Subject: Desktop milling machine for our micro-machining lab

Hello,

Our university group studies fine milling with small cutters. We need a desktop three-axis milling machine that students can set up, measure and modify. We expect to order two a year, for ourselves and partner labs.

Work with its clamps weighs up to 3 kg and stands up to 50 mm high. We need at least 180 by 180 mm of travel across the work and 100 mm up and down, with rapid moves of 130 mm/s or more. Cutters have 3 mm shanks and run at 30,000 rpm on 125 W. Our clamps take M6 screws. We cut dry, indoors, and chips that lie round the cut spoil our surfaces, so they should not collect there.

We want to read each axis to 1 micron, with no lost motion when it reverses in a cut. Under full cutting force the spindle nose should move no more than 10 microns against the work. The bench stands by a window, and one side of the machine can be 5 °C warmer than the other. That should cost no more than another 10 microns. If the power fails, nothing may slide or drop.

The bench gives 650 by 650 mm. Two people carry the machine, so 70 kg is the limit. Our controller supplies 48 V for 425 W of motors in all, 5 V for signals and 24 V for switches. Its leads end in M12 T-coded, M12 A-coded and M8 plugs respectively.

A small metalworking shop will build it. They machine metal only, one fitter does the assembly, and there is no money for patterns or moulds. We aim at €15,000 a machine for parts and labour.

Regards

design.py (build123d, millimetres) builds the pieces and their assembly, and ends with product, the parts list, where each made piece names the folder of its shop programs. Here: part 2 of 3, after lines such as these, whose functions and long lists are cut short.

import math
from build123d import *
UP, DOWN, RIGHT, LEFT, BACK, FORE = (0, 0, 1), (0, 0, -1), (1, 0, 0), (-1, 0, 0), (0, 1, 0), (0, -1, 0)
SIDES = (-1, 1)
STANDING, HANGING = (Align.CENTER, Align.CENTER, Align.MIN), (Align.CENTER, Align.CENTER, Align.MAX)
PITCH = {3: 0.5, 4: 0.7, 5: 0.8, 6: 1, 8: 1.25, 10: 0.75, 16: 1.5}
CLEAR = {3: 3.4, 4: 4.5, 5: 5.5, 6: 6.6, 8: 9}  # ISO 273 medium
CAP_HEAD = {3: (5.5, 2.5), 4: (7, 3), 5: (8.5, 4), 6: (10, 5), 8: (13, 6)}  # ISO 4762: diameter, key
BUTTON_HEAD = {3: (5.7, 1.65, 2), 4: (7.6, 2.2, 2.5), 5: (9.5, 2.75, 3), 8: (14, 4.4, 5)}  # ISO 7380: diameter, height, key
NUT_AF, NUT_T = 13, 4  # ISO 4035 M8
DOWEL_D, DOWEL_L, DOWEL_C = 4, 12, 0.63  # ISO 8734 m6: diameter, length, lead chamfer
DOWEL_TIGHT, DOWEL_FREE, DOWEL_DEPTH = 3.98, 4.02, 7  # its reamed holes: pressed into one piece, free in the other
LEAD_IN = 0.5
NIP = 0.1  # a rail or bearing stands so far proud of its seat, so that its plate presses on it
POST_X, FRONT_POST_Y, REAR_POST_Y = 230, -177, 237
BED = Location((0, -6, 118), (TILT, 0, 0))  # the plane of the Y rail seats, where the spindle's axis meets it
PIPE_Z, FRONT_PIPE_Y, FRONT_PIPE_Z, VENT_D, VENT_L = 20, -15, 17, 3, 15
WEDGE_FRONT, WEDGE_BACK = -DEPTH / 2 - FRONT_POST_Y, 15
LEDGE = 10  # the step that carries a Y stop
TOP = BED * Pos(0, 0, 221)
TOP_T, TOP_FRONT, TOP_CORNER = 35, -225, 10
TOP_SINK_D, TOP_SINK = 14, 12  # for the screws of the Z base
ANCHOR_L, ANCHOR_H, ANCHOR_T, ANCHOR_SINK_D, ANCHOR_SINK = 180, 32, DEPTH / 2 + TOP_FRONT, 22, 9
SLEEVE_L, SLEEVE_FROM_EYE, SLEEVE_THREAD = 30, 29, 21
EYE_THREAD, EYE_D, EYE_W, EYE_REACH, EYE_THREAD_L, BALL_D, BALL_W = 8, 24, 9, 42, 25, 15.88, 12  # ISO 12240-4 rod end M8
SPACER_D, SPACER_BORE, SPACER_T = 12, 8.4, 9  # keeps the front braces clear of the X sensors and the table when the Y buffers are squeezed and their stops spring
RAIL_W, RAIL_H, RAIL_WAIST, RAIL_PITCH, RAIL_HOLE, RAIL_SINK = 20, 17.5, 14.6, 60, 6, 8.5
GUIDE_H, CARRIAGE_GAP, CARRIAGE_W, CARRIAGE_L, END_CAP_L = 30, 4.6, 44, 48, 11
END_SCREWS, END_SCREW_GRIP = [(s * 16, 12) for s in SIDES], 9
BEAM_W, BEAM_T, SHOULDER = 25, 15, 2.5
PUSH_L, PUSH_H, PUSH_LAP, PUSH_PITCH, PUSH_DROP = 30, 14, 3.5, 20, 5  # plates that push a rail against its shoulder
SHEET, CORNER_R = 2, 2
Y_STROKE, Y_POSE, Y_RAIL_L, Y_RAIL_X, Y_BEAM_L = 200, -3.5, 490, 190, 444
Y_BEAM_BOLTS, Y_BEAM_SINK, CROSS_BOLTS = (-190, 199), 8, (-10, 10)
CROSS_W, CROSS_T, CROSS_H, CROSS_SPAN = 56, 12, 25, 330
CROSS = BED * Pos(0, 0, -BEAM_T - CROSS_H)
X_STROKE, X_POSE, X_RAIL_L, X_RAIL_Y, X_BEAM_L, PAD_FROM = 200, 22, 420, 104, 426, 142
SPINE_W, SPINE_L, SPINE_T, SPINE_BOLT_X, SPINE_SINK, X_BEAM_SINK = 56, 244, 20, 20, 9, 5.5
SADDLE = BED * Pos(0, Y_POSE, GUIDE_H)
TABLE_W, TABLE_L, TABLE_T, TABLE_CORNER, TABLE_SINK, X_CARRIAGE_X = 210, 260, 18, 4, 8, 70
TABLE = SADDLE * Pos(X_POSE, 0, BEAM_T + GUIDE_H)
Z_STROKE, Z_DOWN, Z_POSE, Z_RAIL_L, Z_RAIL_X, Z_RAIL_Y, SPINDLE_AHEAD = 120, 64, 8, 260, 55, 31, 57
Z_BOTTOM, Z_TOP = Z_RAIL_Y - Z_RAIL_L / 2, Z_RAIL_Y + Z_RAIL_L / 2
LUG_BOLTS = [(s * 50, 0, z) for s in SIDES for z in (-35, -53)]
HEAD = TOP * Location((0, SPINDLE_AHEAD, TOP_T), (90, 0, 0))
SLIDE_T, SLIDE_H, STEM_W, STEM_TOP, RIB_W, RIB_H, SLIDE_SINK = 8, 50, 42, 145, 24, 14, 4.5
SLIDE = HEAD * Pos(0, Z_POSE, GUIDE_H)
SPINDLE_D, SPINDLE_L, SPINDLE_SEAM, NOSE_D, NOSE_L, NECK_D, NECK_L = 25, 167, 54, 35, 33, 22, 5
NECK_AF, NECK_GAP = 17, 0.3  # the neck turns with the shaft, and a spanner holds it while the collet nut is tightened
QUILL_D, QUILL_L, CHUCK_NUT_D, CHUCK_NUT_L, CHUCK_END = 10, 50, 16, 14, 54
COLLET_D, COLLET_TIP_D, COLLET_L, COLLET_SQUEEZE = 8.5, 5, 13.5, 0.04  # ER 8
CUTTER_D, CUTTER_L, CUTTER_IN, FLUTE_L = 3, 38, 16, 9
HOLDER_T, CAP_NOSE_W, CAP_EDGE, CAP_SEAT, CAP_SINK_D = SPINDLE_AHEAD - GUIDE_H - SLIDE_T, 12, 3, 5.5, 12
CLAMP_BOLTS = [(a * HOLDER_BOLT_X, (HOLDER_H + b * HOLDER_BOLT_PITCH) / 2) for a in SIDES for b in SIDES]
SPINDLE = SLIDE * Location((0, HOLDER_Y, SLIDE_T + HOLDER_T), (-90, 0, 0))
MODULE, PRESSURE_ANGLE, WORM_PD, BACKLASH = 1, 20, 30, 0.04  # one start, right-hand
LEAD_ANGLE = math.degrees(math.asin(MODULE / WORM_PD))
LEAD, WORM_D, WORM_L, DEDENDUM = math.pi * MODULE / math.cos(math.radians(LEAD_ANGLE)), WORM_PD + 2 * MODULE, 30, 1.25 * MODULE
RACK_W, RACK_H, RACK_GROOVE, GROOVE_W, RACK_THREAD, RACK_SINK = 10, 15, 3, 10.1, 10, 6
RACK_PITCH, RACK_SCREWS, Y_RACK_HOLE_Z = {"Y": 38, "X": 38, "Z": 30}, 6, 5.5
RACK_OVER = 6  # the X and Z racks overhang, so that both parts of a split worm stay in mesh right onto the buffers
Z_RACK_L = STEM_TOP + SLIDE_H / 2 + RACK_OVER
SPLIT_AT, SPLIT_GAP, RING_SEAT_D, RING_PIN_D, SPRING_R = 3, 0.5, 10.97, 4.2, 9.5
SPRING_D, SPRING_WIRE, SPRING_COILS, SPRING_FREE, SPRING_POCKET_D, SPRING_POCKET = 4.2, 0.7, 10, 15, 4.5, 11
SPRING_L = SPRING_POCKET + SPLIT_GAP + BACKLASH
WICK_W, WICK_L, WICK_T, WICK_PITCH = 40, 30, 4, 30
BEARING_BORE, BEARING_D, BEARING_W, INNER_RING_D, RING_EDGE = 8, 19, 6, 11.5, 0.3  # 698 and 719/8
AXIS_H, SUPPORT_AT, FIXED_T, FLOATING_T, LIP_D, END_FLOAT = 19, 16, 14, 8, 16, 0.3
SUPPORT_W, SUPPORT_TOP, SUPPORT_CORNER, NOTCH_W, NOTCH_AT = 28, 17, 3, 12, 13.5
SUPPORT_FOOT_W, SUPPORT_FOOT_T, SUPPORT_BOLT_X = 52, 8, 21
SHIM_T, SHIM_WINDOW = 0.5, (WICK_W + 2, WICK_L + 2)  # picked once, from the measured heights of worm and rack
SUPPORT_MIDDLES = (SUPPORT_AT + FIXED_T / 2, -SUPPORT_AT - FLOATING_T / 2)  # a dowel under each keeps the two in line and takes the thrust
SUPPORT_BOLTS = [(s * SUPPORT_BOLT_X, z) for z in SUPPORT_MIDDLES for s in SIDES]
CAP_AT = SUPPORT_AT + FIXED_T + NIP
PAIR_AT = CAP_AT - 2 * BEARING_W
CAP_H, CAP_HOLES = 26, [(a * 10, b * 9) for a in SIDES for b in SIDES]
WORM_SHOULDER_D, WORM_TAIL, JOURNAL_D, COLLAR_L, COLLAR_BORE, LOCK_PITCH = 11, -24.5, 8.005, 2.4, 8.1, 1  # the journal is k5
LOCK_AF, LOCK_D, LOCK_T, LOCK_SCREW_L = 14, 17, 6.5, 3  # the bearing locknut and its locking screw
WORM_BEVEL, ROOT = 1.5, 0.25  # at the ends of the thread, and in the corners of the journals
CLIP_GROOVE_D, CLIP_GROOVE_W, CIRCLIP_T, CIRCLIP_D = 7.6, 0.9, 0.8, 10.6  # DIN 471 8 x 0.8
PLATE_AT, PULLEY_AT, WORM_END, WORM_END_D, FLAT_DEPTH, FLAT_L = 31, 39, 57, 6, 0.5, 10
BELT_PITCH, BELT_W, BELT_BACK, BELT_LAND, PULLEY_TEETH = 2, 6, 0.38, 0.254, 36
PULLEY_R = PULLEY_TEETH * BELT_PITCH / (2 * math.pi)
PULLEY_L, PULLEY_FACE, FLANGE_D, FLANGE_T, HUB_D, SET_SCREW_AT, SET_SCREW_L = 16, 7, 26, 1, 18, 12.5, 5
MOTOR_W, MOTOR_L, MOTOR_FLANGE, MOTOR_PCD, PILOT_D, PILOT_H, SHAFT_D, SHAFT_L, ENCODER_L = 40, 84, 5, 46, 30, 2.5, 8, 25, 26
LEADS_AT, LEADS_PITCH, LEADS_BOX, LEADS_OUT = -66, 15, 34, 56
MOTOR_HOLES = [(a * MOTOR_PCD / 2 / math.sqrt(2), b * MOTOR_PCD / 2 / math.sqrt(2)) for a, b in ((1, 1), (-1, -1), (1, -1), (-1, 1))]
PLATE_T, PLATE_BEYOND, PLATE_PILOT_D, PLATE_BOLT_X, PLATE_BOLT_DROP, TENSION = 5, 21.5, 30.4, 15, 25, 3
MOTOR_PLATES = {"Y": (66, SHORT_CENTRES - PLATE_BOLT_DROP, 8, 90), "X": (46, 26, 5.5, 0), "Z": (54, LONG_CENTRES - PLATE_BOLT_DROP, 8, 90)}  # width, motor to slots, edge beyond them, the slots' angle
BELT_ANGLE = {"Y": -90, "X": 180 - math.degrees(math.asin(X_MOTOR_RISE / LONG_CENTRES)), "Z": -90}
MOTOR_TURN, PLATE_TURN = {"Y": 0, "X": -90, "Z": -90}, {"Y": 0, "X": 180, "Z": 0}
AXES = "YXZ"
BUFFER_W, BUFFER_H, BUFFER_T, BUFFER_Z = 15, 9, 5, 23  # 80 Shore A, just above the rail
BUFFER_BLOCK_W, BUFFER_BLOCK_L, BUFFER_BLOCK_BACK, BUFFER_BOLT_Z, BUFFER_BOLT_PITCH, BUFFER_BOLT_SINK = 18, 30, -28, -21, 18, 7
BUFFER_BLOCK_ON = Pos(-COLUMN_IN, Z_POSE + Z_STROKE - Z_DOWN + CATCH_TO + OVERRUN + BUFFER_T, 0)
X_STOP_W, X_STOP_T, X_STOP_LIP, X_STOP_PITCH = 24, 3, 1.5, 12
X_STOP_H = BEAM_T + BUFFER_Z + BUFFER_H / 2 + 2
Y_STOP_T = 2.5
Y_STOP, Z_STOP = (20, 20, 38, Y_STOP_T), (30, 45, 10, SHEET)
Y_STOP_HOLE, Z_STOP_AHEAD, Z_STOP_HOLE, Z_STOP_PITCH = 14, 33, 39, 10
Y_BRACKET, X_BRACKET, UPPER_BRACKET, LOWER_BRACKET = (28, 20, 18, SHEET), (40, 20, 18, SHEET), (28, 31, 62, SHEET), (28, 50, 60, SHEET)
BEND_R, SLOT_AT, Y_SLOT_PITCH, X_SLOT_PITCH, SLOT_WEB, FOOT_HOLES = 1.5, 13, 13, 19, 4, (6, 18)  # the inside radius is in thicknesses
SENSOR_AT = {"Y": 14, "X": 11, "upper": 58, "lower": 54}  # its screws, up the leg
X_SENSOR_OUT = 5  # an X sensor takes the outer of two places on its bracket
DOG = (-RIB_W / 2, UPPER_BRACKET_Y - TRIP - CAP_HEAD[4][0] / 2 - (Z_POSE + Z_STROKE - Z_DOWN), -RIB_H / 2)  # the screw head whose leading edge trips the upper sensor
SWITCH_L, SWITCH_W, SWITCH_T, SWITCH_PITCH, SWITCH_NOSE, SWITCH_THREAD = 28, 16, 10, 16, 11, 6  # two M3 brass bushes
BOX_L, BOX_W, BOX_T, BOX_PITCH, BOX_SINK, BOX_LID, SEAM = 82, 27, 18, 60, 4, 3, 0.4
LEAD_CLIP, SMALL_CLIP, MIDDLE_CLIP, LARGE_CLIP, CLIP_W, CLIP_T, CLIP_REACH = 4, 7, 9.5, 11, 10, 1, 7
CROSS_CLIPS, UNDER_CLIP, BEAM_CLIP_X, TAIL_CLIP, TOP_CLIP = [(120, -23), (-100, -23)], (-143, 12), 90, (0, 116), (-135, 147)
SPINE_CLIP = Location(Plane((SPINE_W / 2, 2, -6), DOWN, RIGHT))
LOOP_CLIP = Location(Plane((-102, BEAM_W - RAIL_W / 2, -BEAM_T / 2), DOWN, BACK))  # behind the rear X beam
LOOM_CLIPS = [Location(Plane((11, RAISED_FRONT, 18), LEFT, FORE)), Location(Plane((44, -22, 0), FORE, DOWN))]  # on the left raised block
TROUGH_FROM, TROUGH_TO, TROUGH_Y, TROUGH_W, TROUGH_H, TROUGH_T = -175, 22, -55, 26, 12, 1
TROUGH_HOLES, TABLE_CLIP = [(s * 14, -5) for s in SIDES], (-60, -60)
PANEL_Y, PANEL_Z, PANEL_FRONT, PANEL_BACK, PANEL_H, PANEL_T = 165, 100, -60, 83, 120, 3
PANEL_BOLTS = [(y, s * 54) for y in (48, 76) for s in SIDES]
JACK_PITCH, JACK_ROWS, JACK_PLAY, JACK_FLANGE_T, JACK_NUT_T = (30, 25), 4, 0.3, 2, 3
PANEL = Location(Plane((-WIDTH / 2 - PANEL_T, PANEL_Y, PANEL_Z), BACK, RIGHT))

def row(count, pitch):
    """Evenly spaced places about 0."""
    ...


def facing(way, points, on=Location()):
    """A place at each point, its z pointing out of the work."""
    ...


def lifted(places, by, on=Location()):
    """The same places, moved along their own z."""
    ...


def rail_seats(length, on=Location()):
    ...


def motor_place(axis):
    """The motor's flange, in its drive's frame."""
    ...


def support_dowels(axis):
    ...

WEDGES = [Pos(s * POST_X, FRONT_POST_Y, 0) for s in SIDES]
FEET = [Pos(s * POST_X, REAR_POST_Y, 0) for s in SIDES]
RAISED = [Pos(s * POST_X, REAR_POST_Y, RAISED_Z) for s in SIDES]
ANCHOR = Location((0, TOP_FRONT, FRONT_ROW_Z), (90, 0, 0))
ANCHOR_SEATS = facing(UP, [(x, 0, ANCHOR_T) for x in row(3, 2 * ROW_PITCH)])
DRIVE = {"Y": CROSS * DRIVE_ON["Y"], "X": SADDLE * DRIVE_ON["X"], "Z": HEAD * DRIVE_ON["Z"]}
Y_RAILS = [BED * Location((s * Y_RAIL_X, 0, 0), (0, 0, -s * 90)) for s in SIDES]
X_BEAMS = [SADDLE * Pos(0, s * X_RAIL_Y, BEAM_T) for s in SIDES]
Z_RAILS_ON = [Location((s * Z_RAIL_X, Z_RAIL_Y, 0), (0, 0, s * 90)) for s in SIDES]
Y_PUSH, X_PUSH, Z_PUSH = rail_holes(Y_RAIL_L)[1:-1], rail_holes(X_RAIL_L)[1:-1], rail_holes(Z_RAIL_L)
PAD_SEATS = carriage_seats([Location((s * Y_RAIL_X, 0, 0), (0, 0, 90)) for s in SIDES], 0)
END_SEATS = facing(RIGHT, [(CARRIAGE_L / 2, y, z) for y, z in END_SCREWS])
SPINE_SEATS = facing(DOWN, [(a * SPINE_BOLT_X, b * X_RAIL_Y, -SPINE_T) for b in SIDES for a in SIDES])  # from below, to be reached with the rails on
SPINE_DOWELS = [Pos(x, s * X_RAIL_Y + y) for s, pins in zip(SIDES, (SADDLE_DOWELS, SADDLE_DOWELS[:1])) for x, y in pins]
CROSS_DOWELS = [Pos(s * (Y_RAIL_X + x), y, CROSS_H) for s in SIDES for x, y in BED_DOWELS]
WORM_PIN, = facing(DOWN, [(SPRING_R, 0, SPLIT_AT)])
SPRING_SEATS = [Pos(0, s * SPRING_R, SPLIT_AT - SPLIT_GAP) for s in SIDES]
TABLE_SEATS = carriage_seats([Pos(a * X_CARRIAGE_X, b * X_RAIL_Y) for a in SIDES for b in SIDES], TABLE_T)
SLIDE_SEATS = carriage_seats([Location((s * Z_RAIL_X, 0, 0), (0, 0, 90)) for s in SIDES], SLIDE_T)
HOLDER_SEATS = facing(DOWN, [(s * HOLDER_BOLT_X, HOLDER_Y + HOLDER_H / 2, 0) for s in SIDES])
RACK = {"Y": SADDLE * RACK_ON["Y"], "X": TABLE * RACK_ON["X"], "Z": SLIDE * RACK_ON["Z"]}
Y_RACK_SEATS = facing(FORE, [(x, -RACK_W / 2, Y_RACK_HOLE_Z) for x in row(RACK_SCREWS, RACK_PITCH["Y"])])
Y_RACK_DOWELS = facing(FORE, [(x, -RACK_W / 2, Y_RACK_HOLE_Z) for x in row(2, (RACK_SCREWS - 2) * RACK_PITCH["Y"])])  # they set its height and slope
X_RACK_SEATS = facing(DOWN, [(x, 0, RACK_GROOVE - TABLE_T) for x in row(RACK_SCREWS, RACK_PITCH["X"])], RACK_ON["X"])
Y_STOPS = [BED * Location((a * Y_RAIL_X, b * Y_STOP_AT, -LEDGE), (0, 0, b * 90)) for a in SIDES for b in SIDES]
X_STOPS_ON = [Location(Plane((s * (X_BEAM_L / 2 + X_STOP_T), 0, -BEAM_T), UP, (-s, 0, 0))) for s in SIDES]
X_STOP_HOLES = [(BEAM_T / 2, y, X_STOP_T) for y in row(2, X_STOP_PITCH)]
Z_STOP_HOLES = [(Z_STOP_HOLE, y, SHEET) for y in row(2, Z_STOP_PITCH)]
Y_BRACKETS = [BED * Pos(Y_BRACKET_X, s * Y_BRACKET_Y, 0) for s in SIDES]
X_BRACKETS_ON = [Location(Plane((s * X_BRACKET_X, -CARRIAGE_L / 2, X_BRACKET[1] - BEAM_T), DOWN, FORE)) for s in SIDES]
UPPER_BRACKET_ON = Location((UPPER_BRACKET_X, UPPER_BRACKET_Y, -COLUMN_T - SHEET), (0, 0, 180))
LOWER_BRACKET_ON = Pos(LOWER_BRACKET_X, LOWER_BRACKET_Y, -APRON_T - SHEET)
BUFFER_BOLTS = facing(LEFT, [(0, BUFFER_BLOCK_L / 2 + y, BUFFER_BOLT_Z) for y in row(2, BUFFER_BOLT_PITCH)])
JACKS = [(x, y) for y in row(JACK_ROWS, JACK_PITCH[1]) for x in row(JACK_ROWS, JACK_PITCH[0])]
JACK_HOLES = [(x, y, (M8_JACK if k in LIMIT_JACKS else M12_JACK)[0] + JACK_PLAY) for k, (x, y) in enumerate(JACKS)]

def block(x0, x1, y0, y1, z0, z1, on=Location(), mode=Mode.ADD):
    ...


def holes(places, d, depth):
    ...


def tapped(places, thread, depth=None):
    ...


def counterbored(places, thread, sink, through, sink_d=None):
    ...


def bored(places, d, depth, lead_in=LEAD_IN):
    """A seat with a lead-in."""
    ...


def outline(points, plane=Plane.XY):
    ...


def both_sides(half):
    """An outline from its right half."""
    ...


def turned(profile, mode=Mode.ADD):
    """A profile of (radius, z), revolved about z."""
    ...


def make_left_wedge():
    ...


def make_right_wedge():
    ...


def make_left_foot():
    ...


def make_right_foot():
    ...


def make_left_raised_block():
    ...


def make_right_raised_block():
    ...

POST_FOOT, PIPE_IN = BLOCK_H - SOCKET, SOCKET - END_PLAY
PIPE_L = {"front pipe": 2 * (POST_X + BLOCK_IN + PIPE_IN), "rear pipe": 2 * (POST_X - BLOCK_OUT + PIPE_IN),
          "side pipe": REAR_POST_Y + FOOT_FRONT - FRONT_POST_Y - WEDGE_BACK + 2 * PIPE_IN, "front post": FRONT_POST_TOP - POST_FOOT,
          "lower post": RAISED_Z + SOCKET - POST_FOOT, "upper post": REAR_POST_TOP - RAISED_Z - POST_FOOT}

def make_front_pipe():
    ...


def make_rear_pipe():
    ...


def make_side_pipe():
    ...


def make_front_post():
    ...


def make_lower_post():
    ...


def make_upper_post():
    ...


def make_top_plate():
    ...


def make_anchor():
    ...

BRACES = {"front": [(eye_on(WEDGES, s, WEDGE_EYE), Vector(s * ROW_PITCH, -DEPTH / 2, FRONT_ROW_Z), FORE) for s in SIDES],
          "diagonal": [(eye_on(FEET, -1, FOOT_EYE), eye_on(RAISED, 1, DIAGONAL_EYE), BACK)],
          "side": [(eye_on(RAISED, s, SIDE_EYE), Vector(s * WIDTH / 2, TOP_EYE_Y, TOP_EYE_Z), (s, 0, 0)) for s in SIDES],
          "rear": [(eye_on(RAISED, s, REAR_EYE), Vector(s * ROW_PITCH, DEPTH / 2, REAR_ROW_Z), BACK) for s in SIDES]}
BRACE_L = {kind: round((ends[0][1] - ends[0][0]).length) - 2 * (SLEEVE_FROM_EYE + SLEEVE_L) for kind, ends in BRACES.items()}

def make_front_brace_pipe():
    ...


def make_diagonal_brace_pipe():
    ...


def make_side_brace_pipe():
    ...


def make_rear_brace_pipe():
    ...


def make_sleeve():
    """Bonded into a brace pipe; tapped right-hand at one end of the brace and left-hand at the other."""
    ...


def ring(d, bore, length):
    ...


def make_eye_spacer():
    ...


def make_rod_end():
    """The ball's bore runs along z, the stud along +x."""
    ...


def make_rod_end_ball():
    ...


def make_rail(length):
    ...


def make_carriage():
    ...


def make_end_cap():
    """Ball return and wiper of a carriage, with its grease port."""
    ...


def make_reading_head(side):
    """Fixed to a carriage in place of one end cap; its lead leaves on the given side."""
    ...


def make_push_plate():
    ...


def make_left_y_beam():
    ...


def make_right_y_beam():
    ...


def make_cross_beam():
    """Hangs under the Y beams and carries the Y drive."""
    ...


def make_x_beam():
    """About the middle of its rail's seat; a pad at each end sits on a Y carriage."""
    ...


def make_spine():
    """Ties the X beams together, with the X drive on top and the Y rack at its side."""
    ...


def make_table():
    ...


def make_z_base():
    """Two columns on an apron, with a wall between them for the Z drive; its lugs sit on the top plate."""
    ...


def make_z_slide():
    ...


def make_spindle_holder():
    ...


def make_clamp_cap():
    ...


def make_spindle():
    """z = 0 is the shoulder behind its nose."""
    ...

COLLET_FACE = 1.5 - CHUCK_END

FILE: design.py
COLLET_CONE = [(0, COLLET_FACE), (COLLET_D / 2, COLLET_FACE), (COLLET_TIP_D / 2, COLLET_FACE + COLLET_L), (0, COLLET_FACE + COLLET_L)]


def make_spindle_shaft():
    with BuildPart() as piece:
        with BuildSketch(Plane.XY.offset(-NOSE_L - NECK_L)):
            Circle(NECK_D / 2)
            Rectangle(NECK_AF, NECK_D, mode=Mode.INTERSECT)
        extrude(amount=NECK_L - NECK_GAP)
        Cylinder(QUILL_D / 2, QUILL_L, align=HANGING)
        turned(COLLET_CONE, Mode.SUBTRACT)
        holes(facing(DOWN, [(0, 0, -CHUCK_END)]), CUTTER_D + 1, CUTTER_IN)
    return piece.part


def make_collet():
    """Slit from both ends; its nut drives it into the shaft's cone, and it closes on the cutter."""
    with BuildPart() as piece:
        turned(COLLET_CONE)
        Hole((CUTTER_D - COLLET_SQUEEZE) / 2, CHUCK_END)
        block(-COLLET_D, COLLET_D, -0.2, 0.2, COLLET_FACE, COLLET_FACE + COLLET_L - 2, mode=Mode.SUBTRACT)
        block(-0.2, 0.2, -COLLET_D, COLLET_D, COLLET_FACE + 2, COLLET_FACE + COLLET_L, mode=Mode.SUBTRACT)
    return piece.part


def make_collet_nut():
    r, nut, back = QUILL_D / 2, CHUCK_NUT_D / 2, CHUCK_NUT_L - CHUCK_END
    with BuildPart() as piece:
        turned([(CUTTER_D, -CHUCK_END), (nut - 2, -CHUCK_END), (nut, 2 - CHUCK_END), (nut, back), (r, back), (r, COLLET_FACE), (CUTTER_D, COLLET_FACE)])
        for s in SIDES:
            block(s * (nut - 1), s * CHUCK_NUT_D, -nut, nut, -CHUCK_END, CHUCK_NUT_L / 2 - CHUCK_END, mode=Mode.SUBTRACT)
    return piece.part


def make_cutter():
    with BuildPart() as piece:
        Cylinder(CUTTER_D / 2, CUTTER_L, align=STANDING)
        for s in SIDES:  # straight flutes
            block(s * 0.4, s * CUTTER_D, 0, s * CUTTER_D, 0, FLUTE_L, mode=Mode.SUBTRACT)
    return piece.part


# ---------------------------------------------------------------- feed drives
def tooth_gap(extra=0):
    """The gap between two teeth of the basic rack (ISO 53): along the pitch line, and height over it."""
    flank = math.tan(math.radians(PRESSURE_ANGLE))
    return both_sides([(LEAD / 4 + extra / 2 + h * flank, h) for h in (-DEDENDUM, MODULE + 0.3)])


def flat(d, end):
    """The flat at a shaft's end that a set screw bears on."""
    block(-d, FLAT_DEPTH - d / 2, -d, d, end - FLAT_L, end, mode=Mode.SUBTRACT)


WORM_CHEEK = [(WORM_SHOULDER_D / 2, WORM_L / 2 + LEAD_IN), (WORM_SHOULDER_D / 2 + LEAD_IN, WORM_L / 2), (WORM_D / 2 - 2 * WORM_BEVEL, WORM_L / 2), (WORM_D / 2, WORM_L / 2 - WORM_BEVEL)]
WORM_JOURNAL = [(JOURNAL_D / 2 - LEAD_IN, WORM_TAIL), (JOURNAL_D / 2, WORM_TAIL + LEAD_IN), (JOURNAL_D / 2, -SUPPORT_AT - ROOT), (JOURNAL_D / 2 + ROOT, -SUPPORT_AT)]
WORM_TAIL_SIDE = [*WORM_JOURNAL, (WORM_SHOULDER_D / 2, -SUPPORT_AT), *[(r, -z) for r, z in WORM_CHEEK]]
SPLIT_TAIL_SIDE = [*WORM_JOURNAL, (RING_SEAT_D / 2, -SUPPORT_AT), (RING_SEAT_D / 2, SPLIT_AT - ROOT), (RING_SEAT_D / 2 + ROOT, SPLIT_AT),
                   (WORM_D / 2 - 2 * WORM_BEVEL, SPLIT_AT), (WORM_D / 2, SPLIT_AT + WORM_BEVEL)]
RING_FACE = [(WORM_D / 2 - 2 * WORM_BEVEL, SPLIT_AT - SPLIT_GAP), (WORM_D / 2, SPLIT_AT - SPLIT_GAP - WORM_BEVEL)]
RING_BACK = WORM_TAIL_SIDE[-2:]
WORM_DRIVE_SIDE = [(WORM_END_D / 2 - LEAD_IN, WORM_END), (WORM_END_D / 2, WORM_END - LEAD_IN), (WORM_END_D / 2, PULLEY_AT),
                   (BEARING_BORE / 2 - LEAD_IN, PULLEY_AT), (BEARING_BORE / 2, PULLEY_AT - LEAD_IN),
                   (BEARING_BORE / 2, PAIR_AT + ROOT), (BEARING_BORE / 2 + ROOT, PAIR_AT), (WORM_SHOULDER_D / 2, PAIR_AT), *WORM_CHEEK]


def worm_thread():
    """Cuts the thread into the blank that is being built."""
    with BuildPart(mode=Mode.PRIVATE) as one_turn:
        with BuildLine() as path:
            Helix(LEAD, LEAD, WORM_PD / 2)
        sweep(outline([(WORM_PD / 2 + h, z) for z, h in tooth_gap()], Plane.XZ), path.line, is_frenet=True)
    turns = math.ceil(WORM_L / 2 / LEAD) + 1
    for k in range(-turns, turns):
        add(Location((0, 0, (k + 0.25) * LEAD), (0, 0, 90)) * one_turn.part, mode=Mode.SUBTRACT)


def worm(tail_side):
    """Cut on its own shaft: floating journal, thread, fixed journal, M8 x 1 for the locknut, pulley seat."""
    turned([(0, WORM_TAIL), *tail_side, *reversed(WORM_DRIVE_SIDE), (0, WORM_END)])
    worm_thread()
    at = -SUPPORT_AT - BEARING_W
    turned([(CLIP_GROOVE_D / 2, at), (BEARING_BORE, at), (BEARING_BORE, at - CLIP_GROOVE_W), (CLIP_GROOVE_D / 2, at - CLIP_GROOVE_W)], Mode.SUBTRACT)
    flat(WORM_END_D, WORM_END)


def make_worm():
    with BuildPart() as piece:
        worm(WORM_TAIL_SIDE)
    return piece.part


def make_split_worm():
    """A shorter thread, with a seat for the ring and a hole for the pin that turns it."""
    with BuildPart() as piece:
        worm(SPLIT_TAIL_SIDE)
        holes([WORM_PIN], DOWEL_TIGHT, DOWEL_DEPTH)
    return piece.part


def make_worm_ring():
    """The sprung part of a split worm's thread, in the worm's coordinates."""
    with BuildPart() as piece:
        turned([(WORM_SHOULDER_D / 2, -WORM_L / 2), *RING_BACK, *reversed(RING_FACE), (WORM_SHOULDER_D / 2, SPLIT_AT - SPLIT_GAP)])
        worm_thread()
        bored([Pos(0, 0, SPLIT_AT - SPLIT_GAP)], WORM_SHOULDER_D, WORM_L)
        holes([Pos(WORM_PIN.position)], RING_PIN_D, WORM_L)
        holes(SPRING_SEATS, SPRING_POCKET_D, SPRING_POCKET)
    return piece.part


def make_worm_spring():
    return ring(SPRING_D, SPRING_D - 2 * SPRING_WIRE, SPRING_L)


def make_oil_wick():
    with BuildPart() as piece:
        with BuildSketch():
            RectangleRounded(WICK_W, WICK_L, CORNER_R)
        extrude(amount=WICK_T)
        holes([Pos(x, 0, WICK_T) for x in row(2, WICK_PITCH)], CLEAR[4], WICK_T)
    return piece.part


RACK_L = {"Y": SPINE_L, "X": TABLE_W + 2 * RACK_OVER, "Z": Z_RACK_L}


def rack_phase(axis):
    """Where the gap nearest a rack's middle lies, so that its teeth bear on one flank of the worm's thread."""
    return ((RACK[axis].inverse() * DRIVE[axis]).position.X + LEAD * (270 - BELT_ANGLE[axis]) / 360 - BACKLASH / 2) % LEAD


def rack(axis):
    with BuildPart() as gap:
        slant = Vector(BACK).rotate(Axis.Z, -LEAD_ANGLE)
        extrude(outline(tooth_gap(BACKLASH), Plane.XZ), RACK_W, dir=slant, both=True)
    with BuildPart() as piece:
        Box(RACK_L[axis], RACK_W, RACK_H, align=STANDING)
        if axis == "Y":
            holes(Y_RACK_SEATS, CLEAR[4], RACK_W)
            holes(Y_RACK_DOWELS, DOWEL_FREE, RACK_W)
        else:
            tapped(facing(DOWN, [(x, 0, 0) for x in row(RACK_SCREWS, RACK_PITCH[axis])]), 4, RACK_THREAD)
        with Locations((rack_phase(axis), 0, RACK_H - MODULE)):
            with GridLocations(LEAD, 1, 2 * math.ceil(RACK_L[axis] / 2 / LEAD) + 3, 1):
                add(gap.part, mode=Mode.SUBTRACT)
    return piece.part


def make_y_rack():
    return rack("Y")


def make_x_rack():
    return rack("X")


def make_z_rack():
    return rack("Z")


def support(thickness):
    """A foot, and a body that is notched for the rack."""
    w, step = SUPPORT_W / 2, SUPPORT_FOOT_T - AXIS_H
    half = [(SUPPORT_FOOT_W / 2, SHIM_T - AXIS_H), (SUPPORT_FOOT_W / 2, step), (w, step), (w, SUPPORT_TOP - SUPPORT_CORNER), (w - SUPPORT_CORNER, SUPPORT_TOP), (NOTCH_W / 2, SUPPORT_TOP), (NOTCH_W / 2, NOTCH_AT)]
    extrude(outline(both_sides(half)), thickness, dir=UP)
    holes(facing(BACK, [(s * SUPPORT_BOLT_X, step, thickness / 2) for s in SIDES]), CLEAR[4], SUPPORT_FOOT_T)
    holes(facing(FORE, [(0, SHIM_T - AXIS_H, thickness / 2)]), DOWEL_FREE, DOWEL_DEPTH - SHIM_T)


def make_fixed_support():
    with BuildPart() as piece:
        support(FIXED_T)
        Hole(LIP_D / 2)
        bored([Pos(0, 0, FIXED_T)], BEARING_D, 2 * BEARING_W - NIP)
        tapped([Pos(x, y, FIXED_T) for x, y in CAP_HOLES], 3)
    return piece.part


def make_floating_support():
    with BuildPart() as piece:
        support(FLOATING_T)
        Hole(LIP_D / 2)
        bored([Pos(0, 0, FLOATING_T)], BEARING_D, BEARING_W + END_FLOAT)
    return piece.part


SHIM_HOLES = SUPPORT_BOLTS + [(0, y) for y in SUPPORT_MIDDLES]


def make_shim():
    """Lies under both supports of a worm, along its own y."""
    with BuildPart() as piece:
        with BuildSketch():
            with Locations((0, -SUPPORT_AT - FLOATING_T)):
                RectangleRounded(SUPPORT_FOOT_W, 2 * SUPPORT_AT + FLOATING_T + FIXED_T, CORNER_R, align=(Align.CENTER, Align.MIN))
            RectangleRounded(*SHIM_WINDOW, CORNER_R, mode=Mode.SUBTRACT)
        extrude(amount=SHIM_T)
        holes([Pos(x, y, SHIM_T) for x, y in SHIM_HOLES], CLEAR[4], SHIM_T)
    return piece.part


def make_bearing_cap():
    with BuildPart() as piece:
        with BuildSketch():
            RectangleRounded(SUPPORT_W, CAP_H, CORNER_R)
        extrude(amount=SHEET)
        Hole(LIP_D / 2)
        holes([Pos(x, y, SHEET) for x, y in CAP_HOLES], CLEAR[3], SHEET)
    return piece.part


def make_bearing_collar():
    return ring(WORM_SHOULDER_D, COLLAR_BORE, COLLAR_L)


def make_outer_ring():
    with BuildPart() as piece:
        Cylinder(BEARING_D / 2, BEARING_W, align=STANDING)
        chamfer(piece.edges().filter_by(GeomType.CIRCLE), RING_EDGE)
        Hole(INNER_RING_D / 2 + 0.25)
    return piece.part


def make_inner_ring():
    with BuildPart() as piece:
        add(ring(INNER_RING_D, BEARING_BORE, BEARING_W))
        chamfer(piece.edges().filter_by(GeomType.CIRCLE).group_by(SortBy.RADIUS)[0], RING_EDGE)
    return piece.part


def make_worm_locknut():
    with BuildPart() as piece:
        add(ring(LOCK_D, BEARING_BORE, LOCK_T))
        Box(LOCK_AF, LOCK_AF, LOCK_T, align=STANDING, mode=Mode.INTERSECT)
        tapped(facing(LEFT, [(-LOCK_AF / 2, 0, LOCK_T / 2)]), 3, LOCK_AF / 2)
    return piece.part


def make_circlip():
    with BuildPart() as piece:
        add(ring(CIRCLIP_D, CLIP_GROOVE_D, CIRCLIP_T))
        block(-0.5, 0.5, 0, CIRCLIP_D, 0, CIRCLIP_T, mode=Mode.SUBTRACT)
    return piece.part


def motor_plate(axis):
    """About the motor's axis; its slots set the belt's tension."""
    width, reach, edge, angle = MOTOR_PLATES[axis]
    with BuildPart() as piece:
        with BuildSketch():
            with Locations((0, -PLATE_BEYOND)):
                RectangleRounded(width, PLATE_BEYOND + reach + edge, CORNER_R, align=(Align.CENTER, Align.MIN))
            Circle(PLATE_PILOT_D / 2, mode=Mode.SUBTRACT)
            with Locations(*[(s * PLATE_BOLT_X, reach) for s in SIDES]):
                SlotCenterToCenter(TENSION, CLEAR[4], rotation=angle, mode=Mode.SUBTRACT)
        extrude(amount=PLATE_T)
        tapped([Pos(x, y, PLATE_T) for x, y in MOTOR_HOLES], 4, PLATE_T)
    return piece.part


def make_y_motor_plate():
    return motor_plate("Y")


def make_x_motor_plate():
    return motor_plate("X")


def make_z_motor_plate():
    return motor_plate("Z")


def make_motor():
    """Flange on z = 0; two corners are relieved for its screws, and its two leads leave along +x."""
    with BuildPart() as piece:
        Box(MOTOR_W, MOTOR_W, MOTOR_L, align=HANGING)
        chamfer(piece.edges().filter_by(Axis.Z), 2)
        for turn in (45, 225):
            block(MOTOR_PCD / 2 - 4, MOTOR_W, -MOTOR_W, MOTOR_W, -MOTOR_L, -MOTOR_FLANGE, Rot(0, 0, turn), Mode.SUBTRACT)
        with BuildSketch(Plane.XY.offset(ENCODER_L - MOTOR_L)):  # the seam of the encoder's cover
            Circle(MOTOR_W)
            Circle(MOTOR_W / 2 - 1.5, mode=Mode.SUBTRACT)
        extrude(amount=0.5, mode=Mode.SUBTRACT)
        Cylinder(PILOT_D / 2, PILOT_H, align=STANDING)
        block(MOTOR_W / 2, LEADS_BOX, -LEADS_PITCH, LEADS_PITCH, LEADS_AT - 7, LEADS_AT + 7)
        with Locations(*facing(RIGHT, [(LEADS_OUT, y, LEADS_AT) for y in row(2, LEADS_PITCH)])):
            Cylinder(3.5, LEADS_OUT - LEADS_BOX, align=HANGING)
        holes([Pos(x, y) for x, y in MOTOR_HOLES[:2]], CLEAR[4], MOTOR_FLANGE)
        holes([Pos(0, 0, PILOT_H)], SHAFT_D + 0.06, PILOT_H + MOTOR_L / 2 + 0.05)
    return piece.part


def make_motor_shaft():
    with BuildPart() as piece:
        turned([(0, -MOTOR_L / 2), (SHAFT_D / 2, -MOTOR_L / 2), (SHAFT_D / 2, SHAFT_L - LEAD_IN), (SHAFT_D / 2 - LEAD_IN, SHAFT_L), (0, SHAFT_L)])
        flat(SHAFT_D, SHAFT_L)
    return piece.part


def make_pulley(bore):
    """Flanges first, hub outward; the set screw comes from -x."""
    tips = PULLEY_R - BELT_LAND
    with BuildPart() as piece:
        Cylinder(HUB_D / 2, PULLEY_L, align=STANDING)
        chamfer(piece.edges().sort_by(Axis.Z)[-1], LEAD_IN)
        with Locations((0, 0, 0), (0, 0, FLANGE_T + PULLEY_FACE)):
            Cylinder(FLANGE_D / 2, FLANGE_T, align=STANDING)
        with BuildSketch(Plane.XY.offset(FLANGE_T)):
            Circle(tips)
            with PolarLocations(tips, PULLEY_TEETH):
                Rectangle(1.5, 1.25, mode=Mode.SUBTRACT)
        extrude(amount=PULLEY_FACE)
        Hole(bore / 2 + 0.01)
        tapped(facing(LEFT, [(-HUB_D / 2, 0, SET_SCREW_AT)]), 4, HUB_D / 2)
    return piece.part


def make_belt(centres):
    """Round two like pulleys, at the origin and on +x."""
    land = PULLEY_R - BELT_LAND
    runs = [Location((x, s * land), s * 90) for x in range(BELT_PITCH, centres, BELT_PITCH) for s in SIDES]
    wraps = [Location((x, 0), start + k * 360 / PULLEY_TEETH) * Pos(land, 0) for x, start in ((0, 90), (centres, -90)) for k in range(PULLEY_TEETH // 2 + 1)]
    with BuildPart() as piece:
        with BuildSketch():
            with Locations((centres / 2, 0)):
                SlotCenterToCenter(centres, 2 * (PULLEY_R + BELT_BACK))
                SlotCenterToCenter(centres, 2 * land, mode=Mode.SUBTRACT)
            with Locations(*runs, *wraps):
                Polygon((0.2, -0.6), (0.2, 0.6), (-0.7, 0.35), (-0.7, -0.35), align=None)
        extrude(amount=BELT_W / 2, both=True)
    return piece.part


# ---------------------------------------------------------------- stops, switches and sockets
def angle(width, foot_l, leg, t):
    """Sheet bent at a right angle."""
    with BuildSketch(Plane.XZ) as section:
        Polygon((0, 0), (foot_l, 0), (foot_l, t), (t, t), (t, leg), (0, leg), align=None)
        fillet(section.vertices().sort_by_distance((t, t, 0))[0], BEND_R * t)
        fillet(section.vertices().sort_by_distance((0, 0, 0))[0], (BEND_R + 1) * t)
    bent = extrude(section.sketch, width / 2, both=True)
    fillet(bent.edges().filter_by(Axis.Z).group_by(Axis.X)[-1] + bent.edges().filter_by(Axis.X).group_by(Axis.Z)[-1], CORNER_R)


def make_y_stop():
    with BuildPart() as piece:
        angle(*Y_STOP)
        holes([Pos(Y_STOP_HOLE, 0, Y_STOP_T)], CLEAR[5], Y_STOP_T)
    return piece.part


def make_x_stop():
    """A plate along its own x, with a lip over its buffer."""
    with BuildPart() as piece:
        block(0, X_STOP_H, -X_STOP_W / 2, X_STOP_W / 2, 0, X_STOP_T)
        block(X_STOP_H - X_STOP_LIP, X_STOP_H, -X_STOP_W / 2, X_STOP_W / 2, X_STOP_T, X_STOP_T + X_STOP_LIP)
        holes(facing(UP, X_STOP_HOLES), CLEAR[4], X_STOP_T)
    return piece.part


def make_z_stop():
    with BuildPart() as piece:
        angle(*Z_STOP)
        holes(facing(UP, Z_STOP_HOLES), CLEAR[3], SHEET)
    return piece.part


def make_buffer():
    with BuildPart() as piece:
        with BuildSketch():
            RectangleRounded(BUFFER_H, BUFFER_W, CORNER_R)
        extrude(amount=BUFFER_T)
    return piece.part


def make_buffer_block():
    """Stands on a column's inner face, and is stepped to clear the carriage."""
    front = BUFFER_Z + BUFFER_H / 2
    with BuildPart() as piece:
        block(0, BUFFER_BLOCK_W, 0, BUFFER_BLOCK_L, BUFFER_BLOCK_BACK, front)
        block(0, BUFFER_BLOCK_W - BUFFER_W, 0, BUFFER_BLOCK_L, SHOULDER, front, mode=Mode.SUBTRACT)
        tapped(BUFFER_BOLTS, 6, BUFFER_BLOCK_W)
    return piece.part


# Each bracket's sizes, and the slots in its foot as (x, y, length)
BRACKETS = {**{name: (sizes, [(SLOT_AT, y, pitch - SLOT_WEB) for y in row(2, pitch)]) for name, sizes, pitch in (("Y", Y_BRACKET, Y_SLOT_PITCH), ("X", X_BRACKET, X_SLOT_PITCH))},
            **{name: (sizes, [(sizes[1] - x, 0, Y_SLOT_PITCH - SLOT_WEB) for x in FOOT_HOLES]) for name, sizes in (("upper", UPPER_BRACKET), ("lower", LOWER_BRACKET))}}


def sensor_holes(name):
    return [y + out for out in (row(2, 2 * X_SENSOR_OUT) if name == "X" else [0]) for y in row(2, SWITCH_PITCH)]


def switch_bracket(name):
    sizes, slots = BRACKETS[name]
    with BuildPart() as piece:
        angle(*sizes)
        with BuildSketch():
            for x, y, length in slots:
                with Locations((x, y)):
                    SlotOverall(length, CLEAR[3], rotation=90)
        extrude(amount=SHEET, mode=Mode.SUBTRACT)
        holes(facing(LEFT, [(0, y, SENSOR_AT[name]) for y in sensor_holes(name)]), CLEAR[3], SHEET)
    return piece.part


def make_y_switch_bracket():
    return switch_bracket("Y")


def make_x_switch_bracket():
    return switch_bracket("X")


def make_upper_switch_bracket():
    return switch_bracket("upper")


def make_lower_switch_bracket():
    return switch_bracket("lower")


def make_limit_switch():
    with BuildPart() as piece:
        block(-SWITCH_L / 2, SWITCH_L / 2, -SWITCH_NOSE, SWITCH_W - SWITCH_NOSE, 0, SWITCH_T)
        fillet(piece.edges().filter_by(Axis.Z), CORNER_R)
        tapped(facing(DOWN, [(x, 0, 0) for x in row(2, SWITCH_PITCH)]), 3, SWITCH_THREAD)
    return piece.part


def make_line_driver():
    with BuildPart() as piece:
        Box(BOX_L, BOX_W, BOX_T, align=STANDING)
        fillet(piece.edges().filter_by(Axis.X), CORNER_R)
        counterbored([Pos(x, 0, BOX_T) for x in row(2, BOX_PITCH)], 3, BOX_SINK, BOX_T)
        with BuildSketch(*[Plane((s * (BOX_L / 2 - BOX_LID), 0, BOX_T / 2), BACK, RIGHT) for s in SIDES]):  # the seams of its two lids
            Rectangle(BOX_L, BOX_L)
            RectangleRounded(BOX_W - 2 * SEAM, BOX_T - 2 * SEAM, CORNER_R, mode=Mode.SUBTRACT)
        extrude(amount=SEAM / 2, both=True, mode=Mode.SUBTRACT)
    return piece.part

def make_socket_plate():
    with BuildPart() as piece:
        block(PANEL_FRONT, PANEL_BACK, -PANEL_H / 2, PANEL_H / 2, 0, PANEL_T)
        fillet(piece.edges().filter_by(Axis.Z), 2 * CORNER_R)
        holes([Pos(x, y, PANEL_T) for x, y in PANEL_BOLTS], CLEAR[4], PANEL_T)
        for x, y, d in JACK_HOLES:
            holes([Pos(x, y, PANEL_T)], d, PANEL_T)
    return piece.part


def make_socket(jack, contacts):
    """A sealed panel socket with its keyed insert, and the boot that is moulded over its terminals; the flange's seat is z = 0."""
    (shell, plug, insert, flange), (nose, boot) = [d / 2 for d in jack[:4]], jack[4:6]
    with BuildPart() as piece:
        turned([(0, -boot), (insert, -boot), (shell, -boot / 2), (shell, -JACK_FLANGE_T), (flange, -JACK_FLANGE_T), (flange, 0), (shell, 0),
                (shell, nose), (plug, nose), (plug, 1), (insert, 1), (insert, nose), (0, nose)])
        holes([Rot(0, 0, 360 * k / contacts) * Pos(0.6 * insert, 0, nose) for k in range(contacts)] + [Rot(0, 0, 180 / contacts) * Pos(insert, 0, nose)], 1.1, nose - 2)
    return piece.part


def make_socket_nut(jack):
    with BuildPart() as piece:
        hexagon(jack[-1], JACK_NUT_T, JACK_NUT_T, Mode.ADD)
        Hole(jack[0] / 2)
    return piece.part


def make_cable_trough():
    w, t = TROUGH_W / 2, TROUGH_T
    with BuildPart() as piece:
        with BuildSketch(Plane.YZ.offset(TROUGH_FROM)) as section:
            Polygon(*both_sides([(w, 0), (w, TROUGH_H), (w - t, TROUGH_H), (w - t, t)]), align=None)
            fillet(section.vertices().group_by(Axis.Y)[1], BEND_R * t)
            fillet(section.vertices().group_by(Axis.Y)[0], (BEND_R + 1) * t)
        extrude(amount=TROUGH_TO - TROUGH_FROM)
        fillet(piece.edges().filter_by(Axis.Y).group_by(Axis.Z)[-1], CORNER_R)
        holes([Pos(x, y, t) for x, y in TROUGH_HOLES], CLEAR[4], t)
    return piece.part


def make_clip(d):
    """A P-clip about its screw; the leads run along y, beside it toward +x."""
    at, r = d / 2 + CLIP_REACH, d / 2 + CLIP_T
    with BuildPart() as piece:
        with BuildSketch(Plane.XZ):
            with Locations((-CLIP_W / 2, 0)):
                Rectangle(at + CLIP_W / 2, 2 * CLIP_T, align=Align.MIN)
            with Locations((at, r)):
                Circle(r)
                Circle(d / 2, mode=Mode.SUBTRACT)
        extrude(amount=CLIP_W / 2, both=True)
        Hole(CLEAR[4] / 2)
    return piece.part


# ---------------------------------------------------------------- standard parts
def hexagon(af, z, depth, mode):
    with BuildSketch(Plane.XY.offset(z)) as sketch:
        RegularPolygon(af / 2, 6, major_radius=False)
    extrude(sketch.sketch, -depth, mode=mode)


def shank(d, length):
    return [(0, -length), (0.38 * d, -length), (d / 2, 0.12 * d - length), (d / 2, 0)]


def make_cap_screw(d, length):
    head, key = CAP_HEAD[d]
    with BuildPart() as piece:
        turned([*shank(d, length), (head / 2, 0), (head / 2, 0.9 * d), (0.45 * head, d), (0, d)])
        hexagon(key, d, 0.55 * d, Mode.SUBTRACT)
    return piece.part


def make_button_screw(d, length):
    head, height, key = BUTTON_HEAD[d]
    with BuildPart() as piece:
        with BuildSketch(Plane.XZ):
            with BuildLine():
                Polyline((0.6 * key, height), (0, height), *shank(d, length), (head / 2, 0), (head / 2, 0.15 * height))
                RadiusArc((0.6 * key, height), (head / 2, 0.15 * height), 0.6 * head)
            make_face()
        revolve(axis=Axis.Z)
        hexagon(key, height, 0.6 * height, Mode.SUBTRACT)
    return piece.part


def make_set_screw(d, length):
    with BuildPart() as piece:
        turned([*shank(d, length), (0, 0)])
        hexagon(d / 2, 0, 0.4 * length, Mode.SUBTRACT)
    return piece.part


def make_dowel_pin():
    with BuildPart() as pin:
        with Locations((0, 0, DOWEL_C)):
            Cylinder(DOWEL_D / 2, DOWEL_L - DOWEL_C, align=(Align.CENTER, Align.CENTER, Align.MIN))
        fillet(pin.edges().sort_by(Axis.Z)[-1], 0.08 * DOWEL_D)  # the end that is struck
        Cone(DOWEL_D / 2 - DOWEL_C * math.tan(math.radians(15)), DOWEL_D / 2, DOWEL_C, align=(Align.CENTER, Align.CENTER, Align.MIN))  # the lead
    return pin.part


def make_thin_nut():
    r = NUT_AF / 2
    with BuildPart() as piece:
        turned([(EYE_THREAD / 2, 0), (r - 0.1, 0), (r + 1.2, 1), (r + 1.2, NUT_T - 1), (r - 0.1, NUT_T), (EYE_THREAD / 2, NUT_T)])
        hexagon(NUT_AF, NUT_T, NUT_T, Mode.INTERSECT)
    return piece.part


# ---------------------------------------------------------------- assembly
def placed(piece, places):
    return [place * piece for place in places]


def each(frames, places):
    """The same places in several frames."""
    return [frame * place for frame in frames for place in places]


def lot(name, count, k=0, after=0):
    """The names of the k-th lot of so many copies."""
    return [f"{name}-{after + k * count + i + 1}" for i in range(count)]


def point(frame, *xyz):
    return list((frame * Pos(*xyz)).position)


def way(frame, direction):
    return list((frame * Pos(*direction)).position - frame.position)


def put(copies, frame, direction, travel=40):
    return {"put": [copies] if isinstance(copies, str) else copies, "from": way(frame, direction), "travel": travel}


def unit(name, steps, frame, direction, travel):
    """Built on the bench, then fitted as one."""
    return [{"group": name, "steps": steps}, put("@" + name, frame, direction, travel)]


def spots(frame, *points):
    return [(frame * Pos(*xyz)).position for xyz in points]


def strand(loom, start):
    """One lead of a loom: from its start it keeps its place beside the loom's line, round every corner."""
    points, ways = [start], [(b - a).normalized() for a, b in zip(loom, loom[1:])]
    for corner, before, after in zip(loom[1:], ways, ways[1:] + ways[-1:]):
        points.append(points[-1] + before * ((corner - points[-1]).dot(before + after) / before.dot(before + after)))
    return points


def lead(d, *runs):
    """A cable along runs of (body, corners), each corner bent to a little over three diameters; it hangs free between runs."""
    through = []
    for body, corners in runs:
        ways = [(b - a).normalized() for a, b in zip(corners, corners[1:])]
        marks = [(corners[0], ways[0])]
        for corner, before, after in zip(corners[1:], ways, ways[1:]):
            reach = 3.2 * d * math.tan(math.radians(before.get_angle(after)) / 2)
            marks += [(corner - before * reach, before), (corner + after * reach, after)] if reach > 1 else [(corner, before)]
        through += [[body, list(at), list(along)] for at, along in marks + [(corners[-1], ways[-1])]]
    return {"d": d, "finish": "black rubber", "through": through}


def thread(male, d, start, end, **more):
    return {"male": male, "d": d, "pitch": PITCH[d], "from": list(start), "to": list(end), **more}


if __name__ == "__main__":
    FLOOR = Location()
    # A brace lies along its own x, and its bolts along its z; the first eye has the right-hand thread
    bars = [(Location(Plane((a + b) / 2 + Vector(out) * (SPACER_T + BALL_W / 2), b - a, out)), (b - a).length, BRACE_L[kind]) for kind in BRACES for a, b, out in BRACES[kind]]
    brace_pipes = [at * Rot(0, 90, 0) for at, _, _ in bars]
    eyes = [at * Rot(0, 0, turn) * Pos(-span / 2, 0) for turn in (0, 180) for at, span, _ in bars]
    sleeves = [at * Rot(0, s * 90, 0) * Pos(0, 0, length / 2) for s in SIDES for at, _, length in bars]
    brace_nuts = each(sleeves, [Location((0, 0, SLEEVE_L), (0, 0, 30))])  # they keep the tension that is set

    z_rails = each([HEAD], Z_RAILS_ON)
    guides = [(Y_RAILS, Y_RAIL_L, [Y_PUSH, []]), (X_BEAMS, X_RAIL_L, [X_PUSH] * 2), (z_rails, Z_RAIL_L, [Z_PUSH] * 2)]
    rail_screws = [seat for rails, length, _ in guides for seat in each(rails, rail_seats(length))]
    push_plates = [rail * Location((x, -RAIL_W / 2, -PUSH_DROP), (90, 0, 0)) for rails, _, pushes in guides for rail, stations in zip(rails, pushes) for x in stations]
    # The first carriage of each axis has the reading head at its +x end
    y_carriages = [SADDLE * Location((a * Y_RAIL_X, -b * X_RAIL_Y, -GUIDE_H), (0, 0, -90)) for b in SIDES for a in SIDES]
    x_carriages = [TABLE * Pos(a * X_CARRIAGE_X, b * X_RAIL_Y, -GUIDE_H) for a in SIDES for b in SIDES]
    z_carriages = [SLIDE * Location((s * Z_RAIL_X, 0, -GUIDE_H), (0, 0, 90)) for s in SIDES]
    carriage_ends = each(y_carriages + x_carriages + z_carriages, [Location(), Rot(0, 0, 180)])
    end_caps = [end for k, end in enumerate(carriage_ends) if k % 8]

    drives = [DRIVE[a] for a in AXES]
    worms = [DRIVE[a] * Rot(0, 0, BELT_ANGLE[a]) for a in AXES]
    rotors = [DRIVE[a] * motor_place(a) * Rot(0, 0, BELT_ANGLE[a]) for a in AXES]
    motors = [DRIVE[a] * motor_place(a) * Rot(0, 0, MOTOR_TURN[a]) for a in AXES]
    plates = [DRIVE[a] * motor_place(a) * Rot(0, 0, PLATE_TURN[a]) for a in AXES]
    pairs, singles = each(drives, [Pos(0, 0, PAIR_AT), Pos(0, 0, PAIR_AT + BEARING_W)]), lifted(drives, -SUPPORT_AT - BEARING_W)
    worm_pulleys, motor_pulleys = lifted(worms, PULLEY_AT), lifted(rotors, PULLEY_AT - PLATE_AT)
    locknuts = lifted(worms, CAP_AT + COLLAR_L)
    # The pulleys' set screws are fitted with thread locker
    set_screws = [at for pulleys, d in ((worm_pulleys, WORM_END_D), (motor_pulleys, SHAFT_D)) for at in each(pulleys, facing(LEFT, [(FLAT_DEPTH - d / 2 - SET_SCREW_L, 0, SET_SCREW_AT)]))]
    belts = lifted(worm_pulleys, FLANGE_T + PULLEY_FACE / 2)
    carriers = dict(zip(AXES, (CROSS, SADDLE, HEAD)))
    drive_floors = each(drives, [Location(Plane((0, -AXIS_H, 0), LEFT, BACK))])
    worm_rings = lifted(worms[1:], -BACKLASH)
    worm_springs = each(worm_rings, lifted(SPRING_SEATS, -SPRING_POCKET))
    # The dowels, by the piece that they are pressed into
    dowels = [(holder, at) for holder, places in (
        ("Cross beam-1", each([CROSS], CROSS_DOWELS)), ("Spine-1", each([SADDLE], SPINE_DOWELS) + lifted(Y_RACK_DOWELS, -RACK_W, RACK["Y"])),
        *zip(("Cross beam-1", "Spine-1", "Z base-1"), [each([carriers[a]], support_dowels(a)) for a in AXES]),
        *zip(lot("Split worm", 2), [[at * WORM_PIN] for at in worms[1:]])) for at in places]

    x_stops, buffer_block = each(X_BEAMS, X_STOPS_ON), HEAD * BUFFER_BLOCK_ON
    buffers = [*each(Y_STOPS, [Location(Plane((0, 0, LEDGE + BUFFER_Z), UP, LEFT))]), *each(x_stops, [Pos(BEAM_T + BUFFER_Z, 0, X_STOP_T)]),
               *[HEAD * Location(Plane((s * Z_RAIL_X, Z_BOTTOM, BUFFER_Z), UP, BACK)) for s in SIDES],
               buffer_block * Location(Plane((BUFFER_BLOCK_W - BUFFER_W / 2, 0, BUFFER_Z), UP, FORE))]
    box_carriers = {"Z": HEAD, "Y": X_BEAMS[0], "X": SADDLE}
    trough = SADDLE * Pos(0, TROUGH_Y)

    x_brackets = each(X_BEAMS[:1], X_BRACKETS_ON)
    switches = [*each(Y_BRACKETS, [Location(Plane((0, 0, SENSOR_AT["Y"]), FORE, LEFT))]),
                *[at * Location(Plane((0, s * X_SENSOR_OUT, SENSOR_AT["X"]), FORE, LEFT)) for s, at in zip(SIDES, x_brackets)],
                HEAD * UPPER_BRACKET_ON * Location(Plane((0, 0, SENSOR_AT["upper"]), BACK, LEFT)), HEAD * LOWER_BRACKET_ON * Location(Plane((SHEET, 0, SENSOR_AT["lower"]), BACK, RIGHT))]
    jacks = facing(DOWN, [(x, y, PANEL_T) for x, y in JACKS], PANEL)
    lead_clips = [*[X_BEAMS[0] * Location(Plane((s * BEAM_CLIP_X, 0, -BEAM_T), BACK, DOWN)) for s in SIDES], SADDLE * SPINE_CLIP,
                  trough * Location((*TROUGH_HOLES[1], TROUGH_T), (0, 0, 90)), TABLE * Location(Plane((*TABLE_CLIP, 0), BACK, DOWN))]
    small_clips = [*[CROSS * Location((x, y, CROSS_T), (0, 0, -90)) for x, y in CROSS_CLIPS], X_BEAMS[1] * Location(Plane((-BEAM_CLIP_X, 0, -BEAM_T), RIGHT, DOWN))]
    middle_clips = [frame * Location(Plane(at, RIGHT, DOWN)) for frame, at in ((CROSS, (*UNDER_CLIP, 0)), (SADDLE, (*TAIL_CLIP, -SPINE_T)))]
    large_clips = [TOP * Location((*TOP_CLIP, TOP_T), (0, 0, 90)), *each(RAISED[:1], LOOM_CLIPS), X_BEAMS[1] * LOOP_CLIP]
    clips = lead_clips + small_clips + middle_clips + large_clips

    assembly = Compound(children=[
        WEDGES[0] * make_left_wedge(),  # Left wedge-1
        WEDGES[1] * make_right_wedge(),  # Right wedge-1
        FEET[0] * make_left_foot(),  # Left foot-1
        FEET[1] * make_right_foot(),  # Right foot-1
        RAISED[0] * make_left_raised_block(),  # Left raised block-1
        RAISED[1] * make_right_raised_block(),  # Right raised block-1
        Location((-PIPE_L["front pipe"] / 2, FRONT_POST_Y + FRONT_PIPE_Y, FRONT_PIPE_Z), (0, 90, 0)) * make_front_pipe(),  # Front pipe-1
        Location((-PIPE_L["rear pipe"] / 2, REAR_POST_Y, PIPE_Z), (0, 90, 0)) * make_rear_pipe(),  # Rear pipe-1
        *placed(make_side_pipe(), each(WEDGES, facing(BACK, [(0, WEDGE_BACK - PIPE_IN, PIPE_Z)]))),  # Side pipe
        *placed(make_front_post(), lifted(WEDGES, POST_FOOT)),  # Front post
        *placed(make_lower_post(), lifted(FEET, POST_FOOT)),  # Lower post
        *placed(make_upper_post(), lifted(RAISED, POST_FOOT)),  # Upper post
        TOP * make_top_plate(),  # Top plate-1
        ANCHOR * make_anchor(),  # Anchor-1
        *placed(make_cap_screw(8, 35), lifted(ANCHOR_SEATS, -ANCHOR_SINK, ANCHOR)),  # Anchor screw

        *placed(make_front_brace_pipe(), brace_pipes[0:2]),  # Front brace pipe
        brace_pipes[2] * make_diagonal_brace_pipe(),  # Diagonal brace pipe-1
        *placed(make_side_brace_pipe(), brace_pipes[3:5]),  # Side brace pipe
        *placed(make_rear_brace_pipe(), brace_pipes[5:7]),  # Rear brace pipe
        *placed(make_sleeve(), sleeves[:7]),  # Right-hand sleeve
        *placed(make_sleeve(), sleeves[7:]),  # Left-hand sleeve
        *placed(make_thin_nut(), brace_nuts[:7]),  # Right-hand locknut
        *placed(make_thin_nut(), brace_nuts[7:]),  # Left-hand locknut
        *placed(make_rod_end(), eyes[:7]),  # Right-hand rod end
        *placed(make_rod_end(), eyes[7:]),  # Left-hand rod end
        *placed(make_rod_end_ball(), eyes[:7]),  # Right-hand rod end ball
        *placed(make_rod_end_ball(), eyes[7:]),  # Left-hand rod end ball
        *placed(make_eye_spacer(), lifted(eyes, -BALL_W / 2 - SPACER_T)),  # Eye spacer
        *placed(make_button_screw(8, 30), lifted(eyes[:10], BALL_W / 2)),  # Brace screw
        *placed(make_button_screw(8, 35), lifted(eyes[10:], BALL_W / 2)),  # Long brace screw

        *placed(make_rail(Y_RAIL_L), Y_RAILS),  # Y rail
        *placed(make_rail(X_RAIL_L), X_BEAMS),  # X rail
        *placed(make_rail(Z_RAIL_L), z_rails),  # Z rail
        *placed(make_carriage(), y_carriages + x_carriages + z_carriages),  # Carriage
        *placed(make_end_cap(), end_caps),  # End cap
        y_carriages[0] * make_reading_head(-1),  # Y reading head-1
        *placed(make_reading_head(1), [x_carriages[0], z_carriages[0]]),  # Reading head
        *placed(make_button_screw(3, 16), each(carriage_ends, lifted(END_SEATS, END_SCREW_GRIP))),  # End cap screw
        *placed(make_cap_screw(5, 20), lifted(rail_screws, RAIL_H - RAIL_SINK)),  # Rail screw
        *placed(make_push_plate(), push_plates),  # Push plate
        *placed(make_button_screw(4, 10), each(push_plates, [Pos(x, 0, SHEET) for x in row(2, PUSH_PITCH)])),  # Push plate screw

        BED * Pos(-Y_RAIL_X, 0) * make_left_y_beam(),  # Left Y beam-1
        BED * Pos(Y_RAIL_X, 0) * make_right_y_beam(),  # Right Y beam-1
        CROSS * make_cross_beam(),  # Cross beam-1
        *placed(make_cap_screw(6, 16), [BED * Pos(s * Y_RAIL_X, y, -Y_BEAM_SINK) for y in CROSS_BOLTS + Y_BEAM_BOLTS for s in SIDES]),  # Y beam screw
        *placed(make_x_beam(), X_BEAMS),  # X beam
        SADDLE * make_spine(),  # Spine-1
        *placed(make_cap_screw(5, 20), lifted(SPINE_SEATS, -SPINE_SINK, SADDLE)),  # Spine screw
        *placed(make_cap_screw(5, 16), lifted(each(X_BEAMS, PAD_SEATS), -X_BEAM_SINK)),  # Saddle screw
        TABLE * make_table(),  # Table-1
        *placed(make_cap_screw(5, 16), lifted(TABLE_SEATS, -TABLE_SINK, TABLE)),  # Table screw
        *placed(make_dowel_pin(), lifted([at for _, at in dowels], -DOWEL_L / 2)),  # Dowel

        HEAD * make_z_base(),  # Z base-1
        *placed(make_cap_screw(6, 35), lifted(facing(FORE, LUG_BOLTS), TOP_T - TOP_SINK, HEAD)),  # Z base screw
        SLIDE * make_z_slide(),  # Z slide-1
        *placed(make_cap_screw(5, 10), lifted(SLIDE_SEATS, -SLIDE_SINK, SLIDE)),  # Slide screw
        *placed(make_cap_screw(4, 6), facing(LEFT, [DOG], SLIDE)),  # Dog screw
        SPINDLE * make_spindle_holder(),  # Spindle holder-1
        *placed(make_cap_screw(4, 16), each([SLIDE], HOLDER_SEATS)),  # Holder screw
        SPINDLE * make_clamp_cap(),  # Clamp cap-1
        *placed(make_cap_screw(5, 16), facing(FORE, [(x, -CAP_SEAT, z) for x, z in CLAMP_BOLTS], SPINDLE)),  # Clamp screw
        SPINDLE * make_spindle(),  # Spindle motor-1
        SPINDLE * make_spindle_shaft(),  # Spindle shaft-1
        SPINDLE * make_collet(),  # Collet-1
        SPINDLE * make_collet_nut(),  # Collet nut-1
        SPINDLE * Pos(0, 0, CUTTER_IN - CHUCK_END - CUTTER_L) * make_cutter(),  # Cutter-1

        RACK["Y"] * make_y_rack(),  # Y rack-1
        RACK["X"] * make_x_rack(),  # X rack-1
        RACK["Z"] * make_z_rack(),  # Z rack-1
        *placed(make_cap_screw(4, 16), each([RACK["Y"]], Y_RACK_SEATS) + lifted(X_RACK_SEATS, -RACK_SINK, TABLE)),  # Rack screw
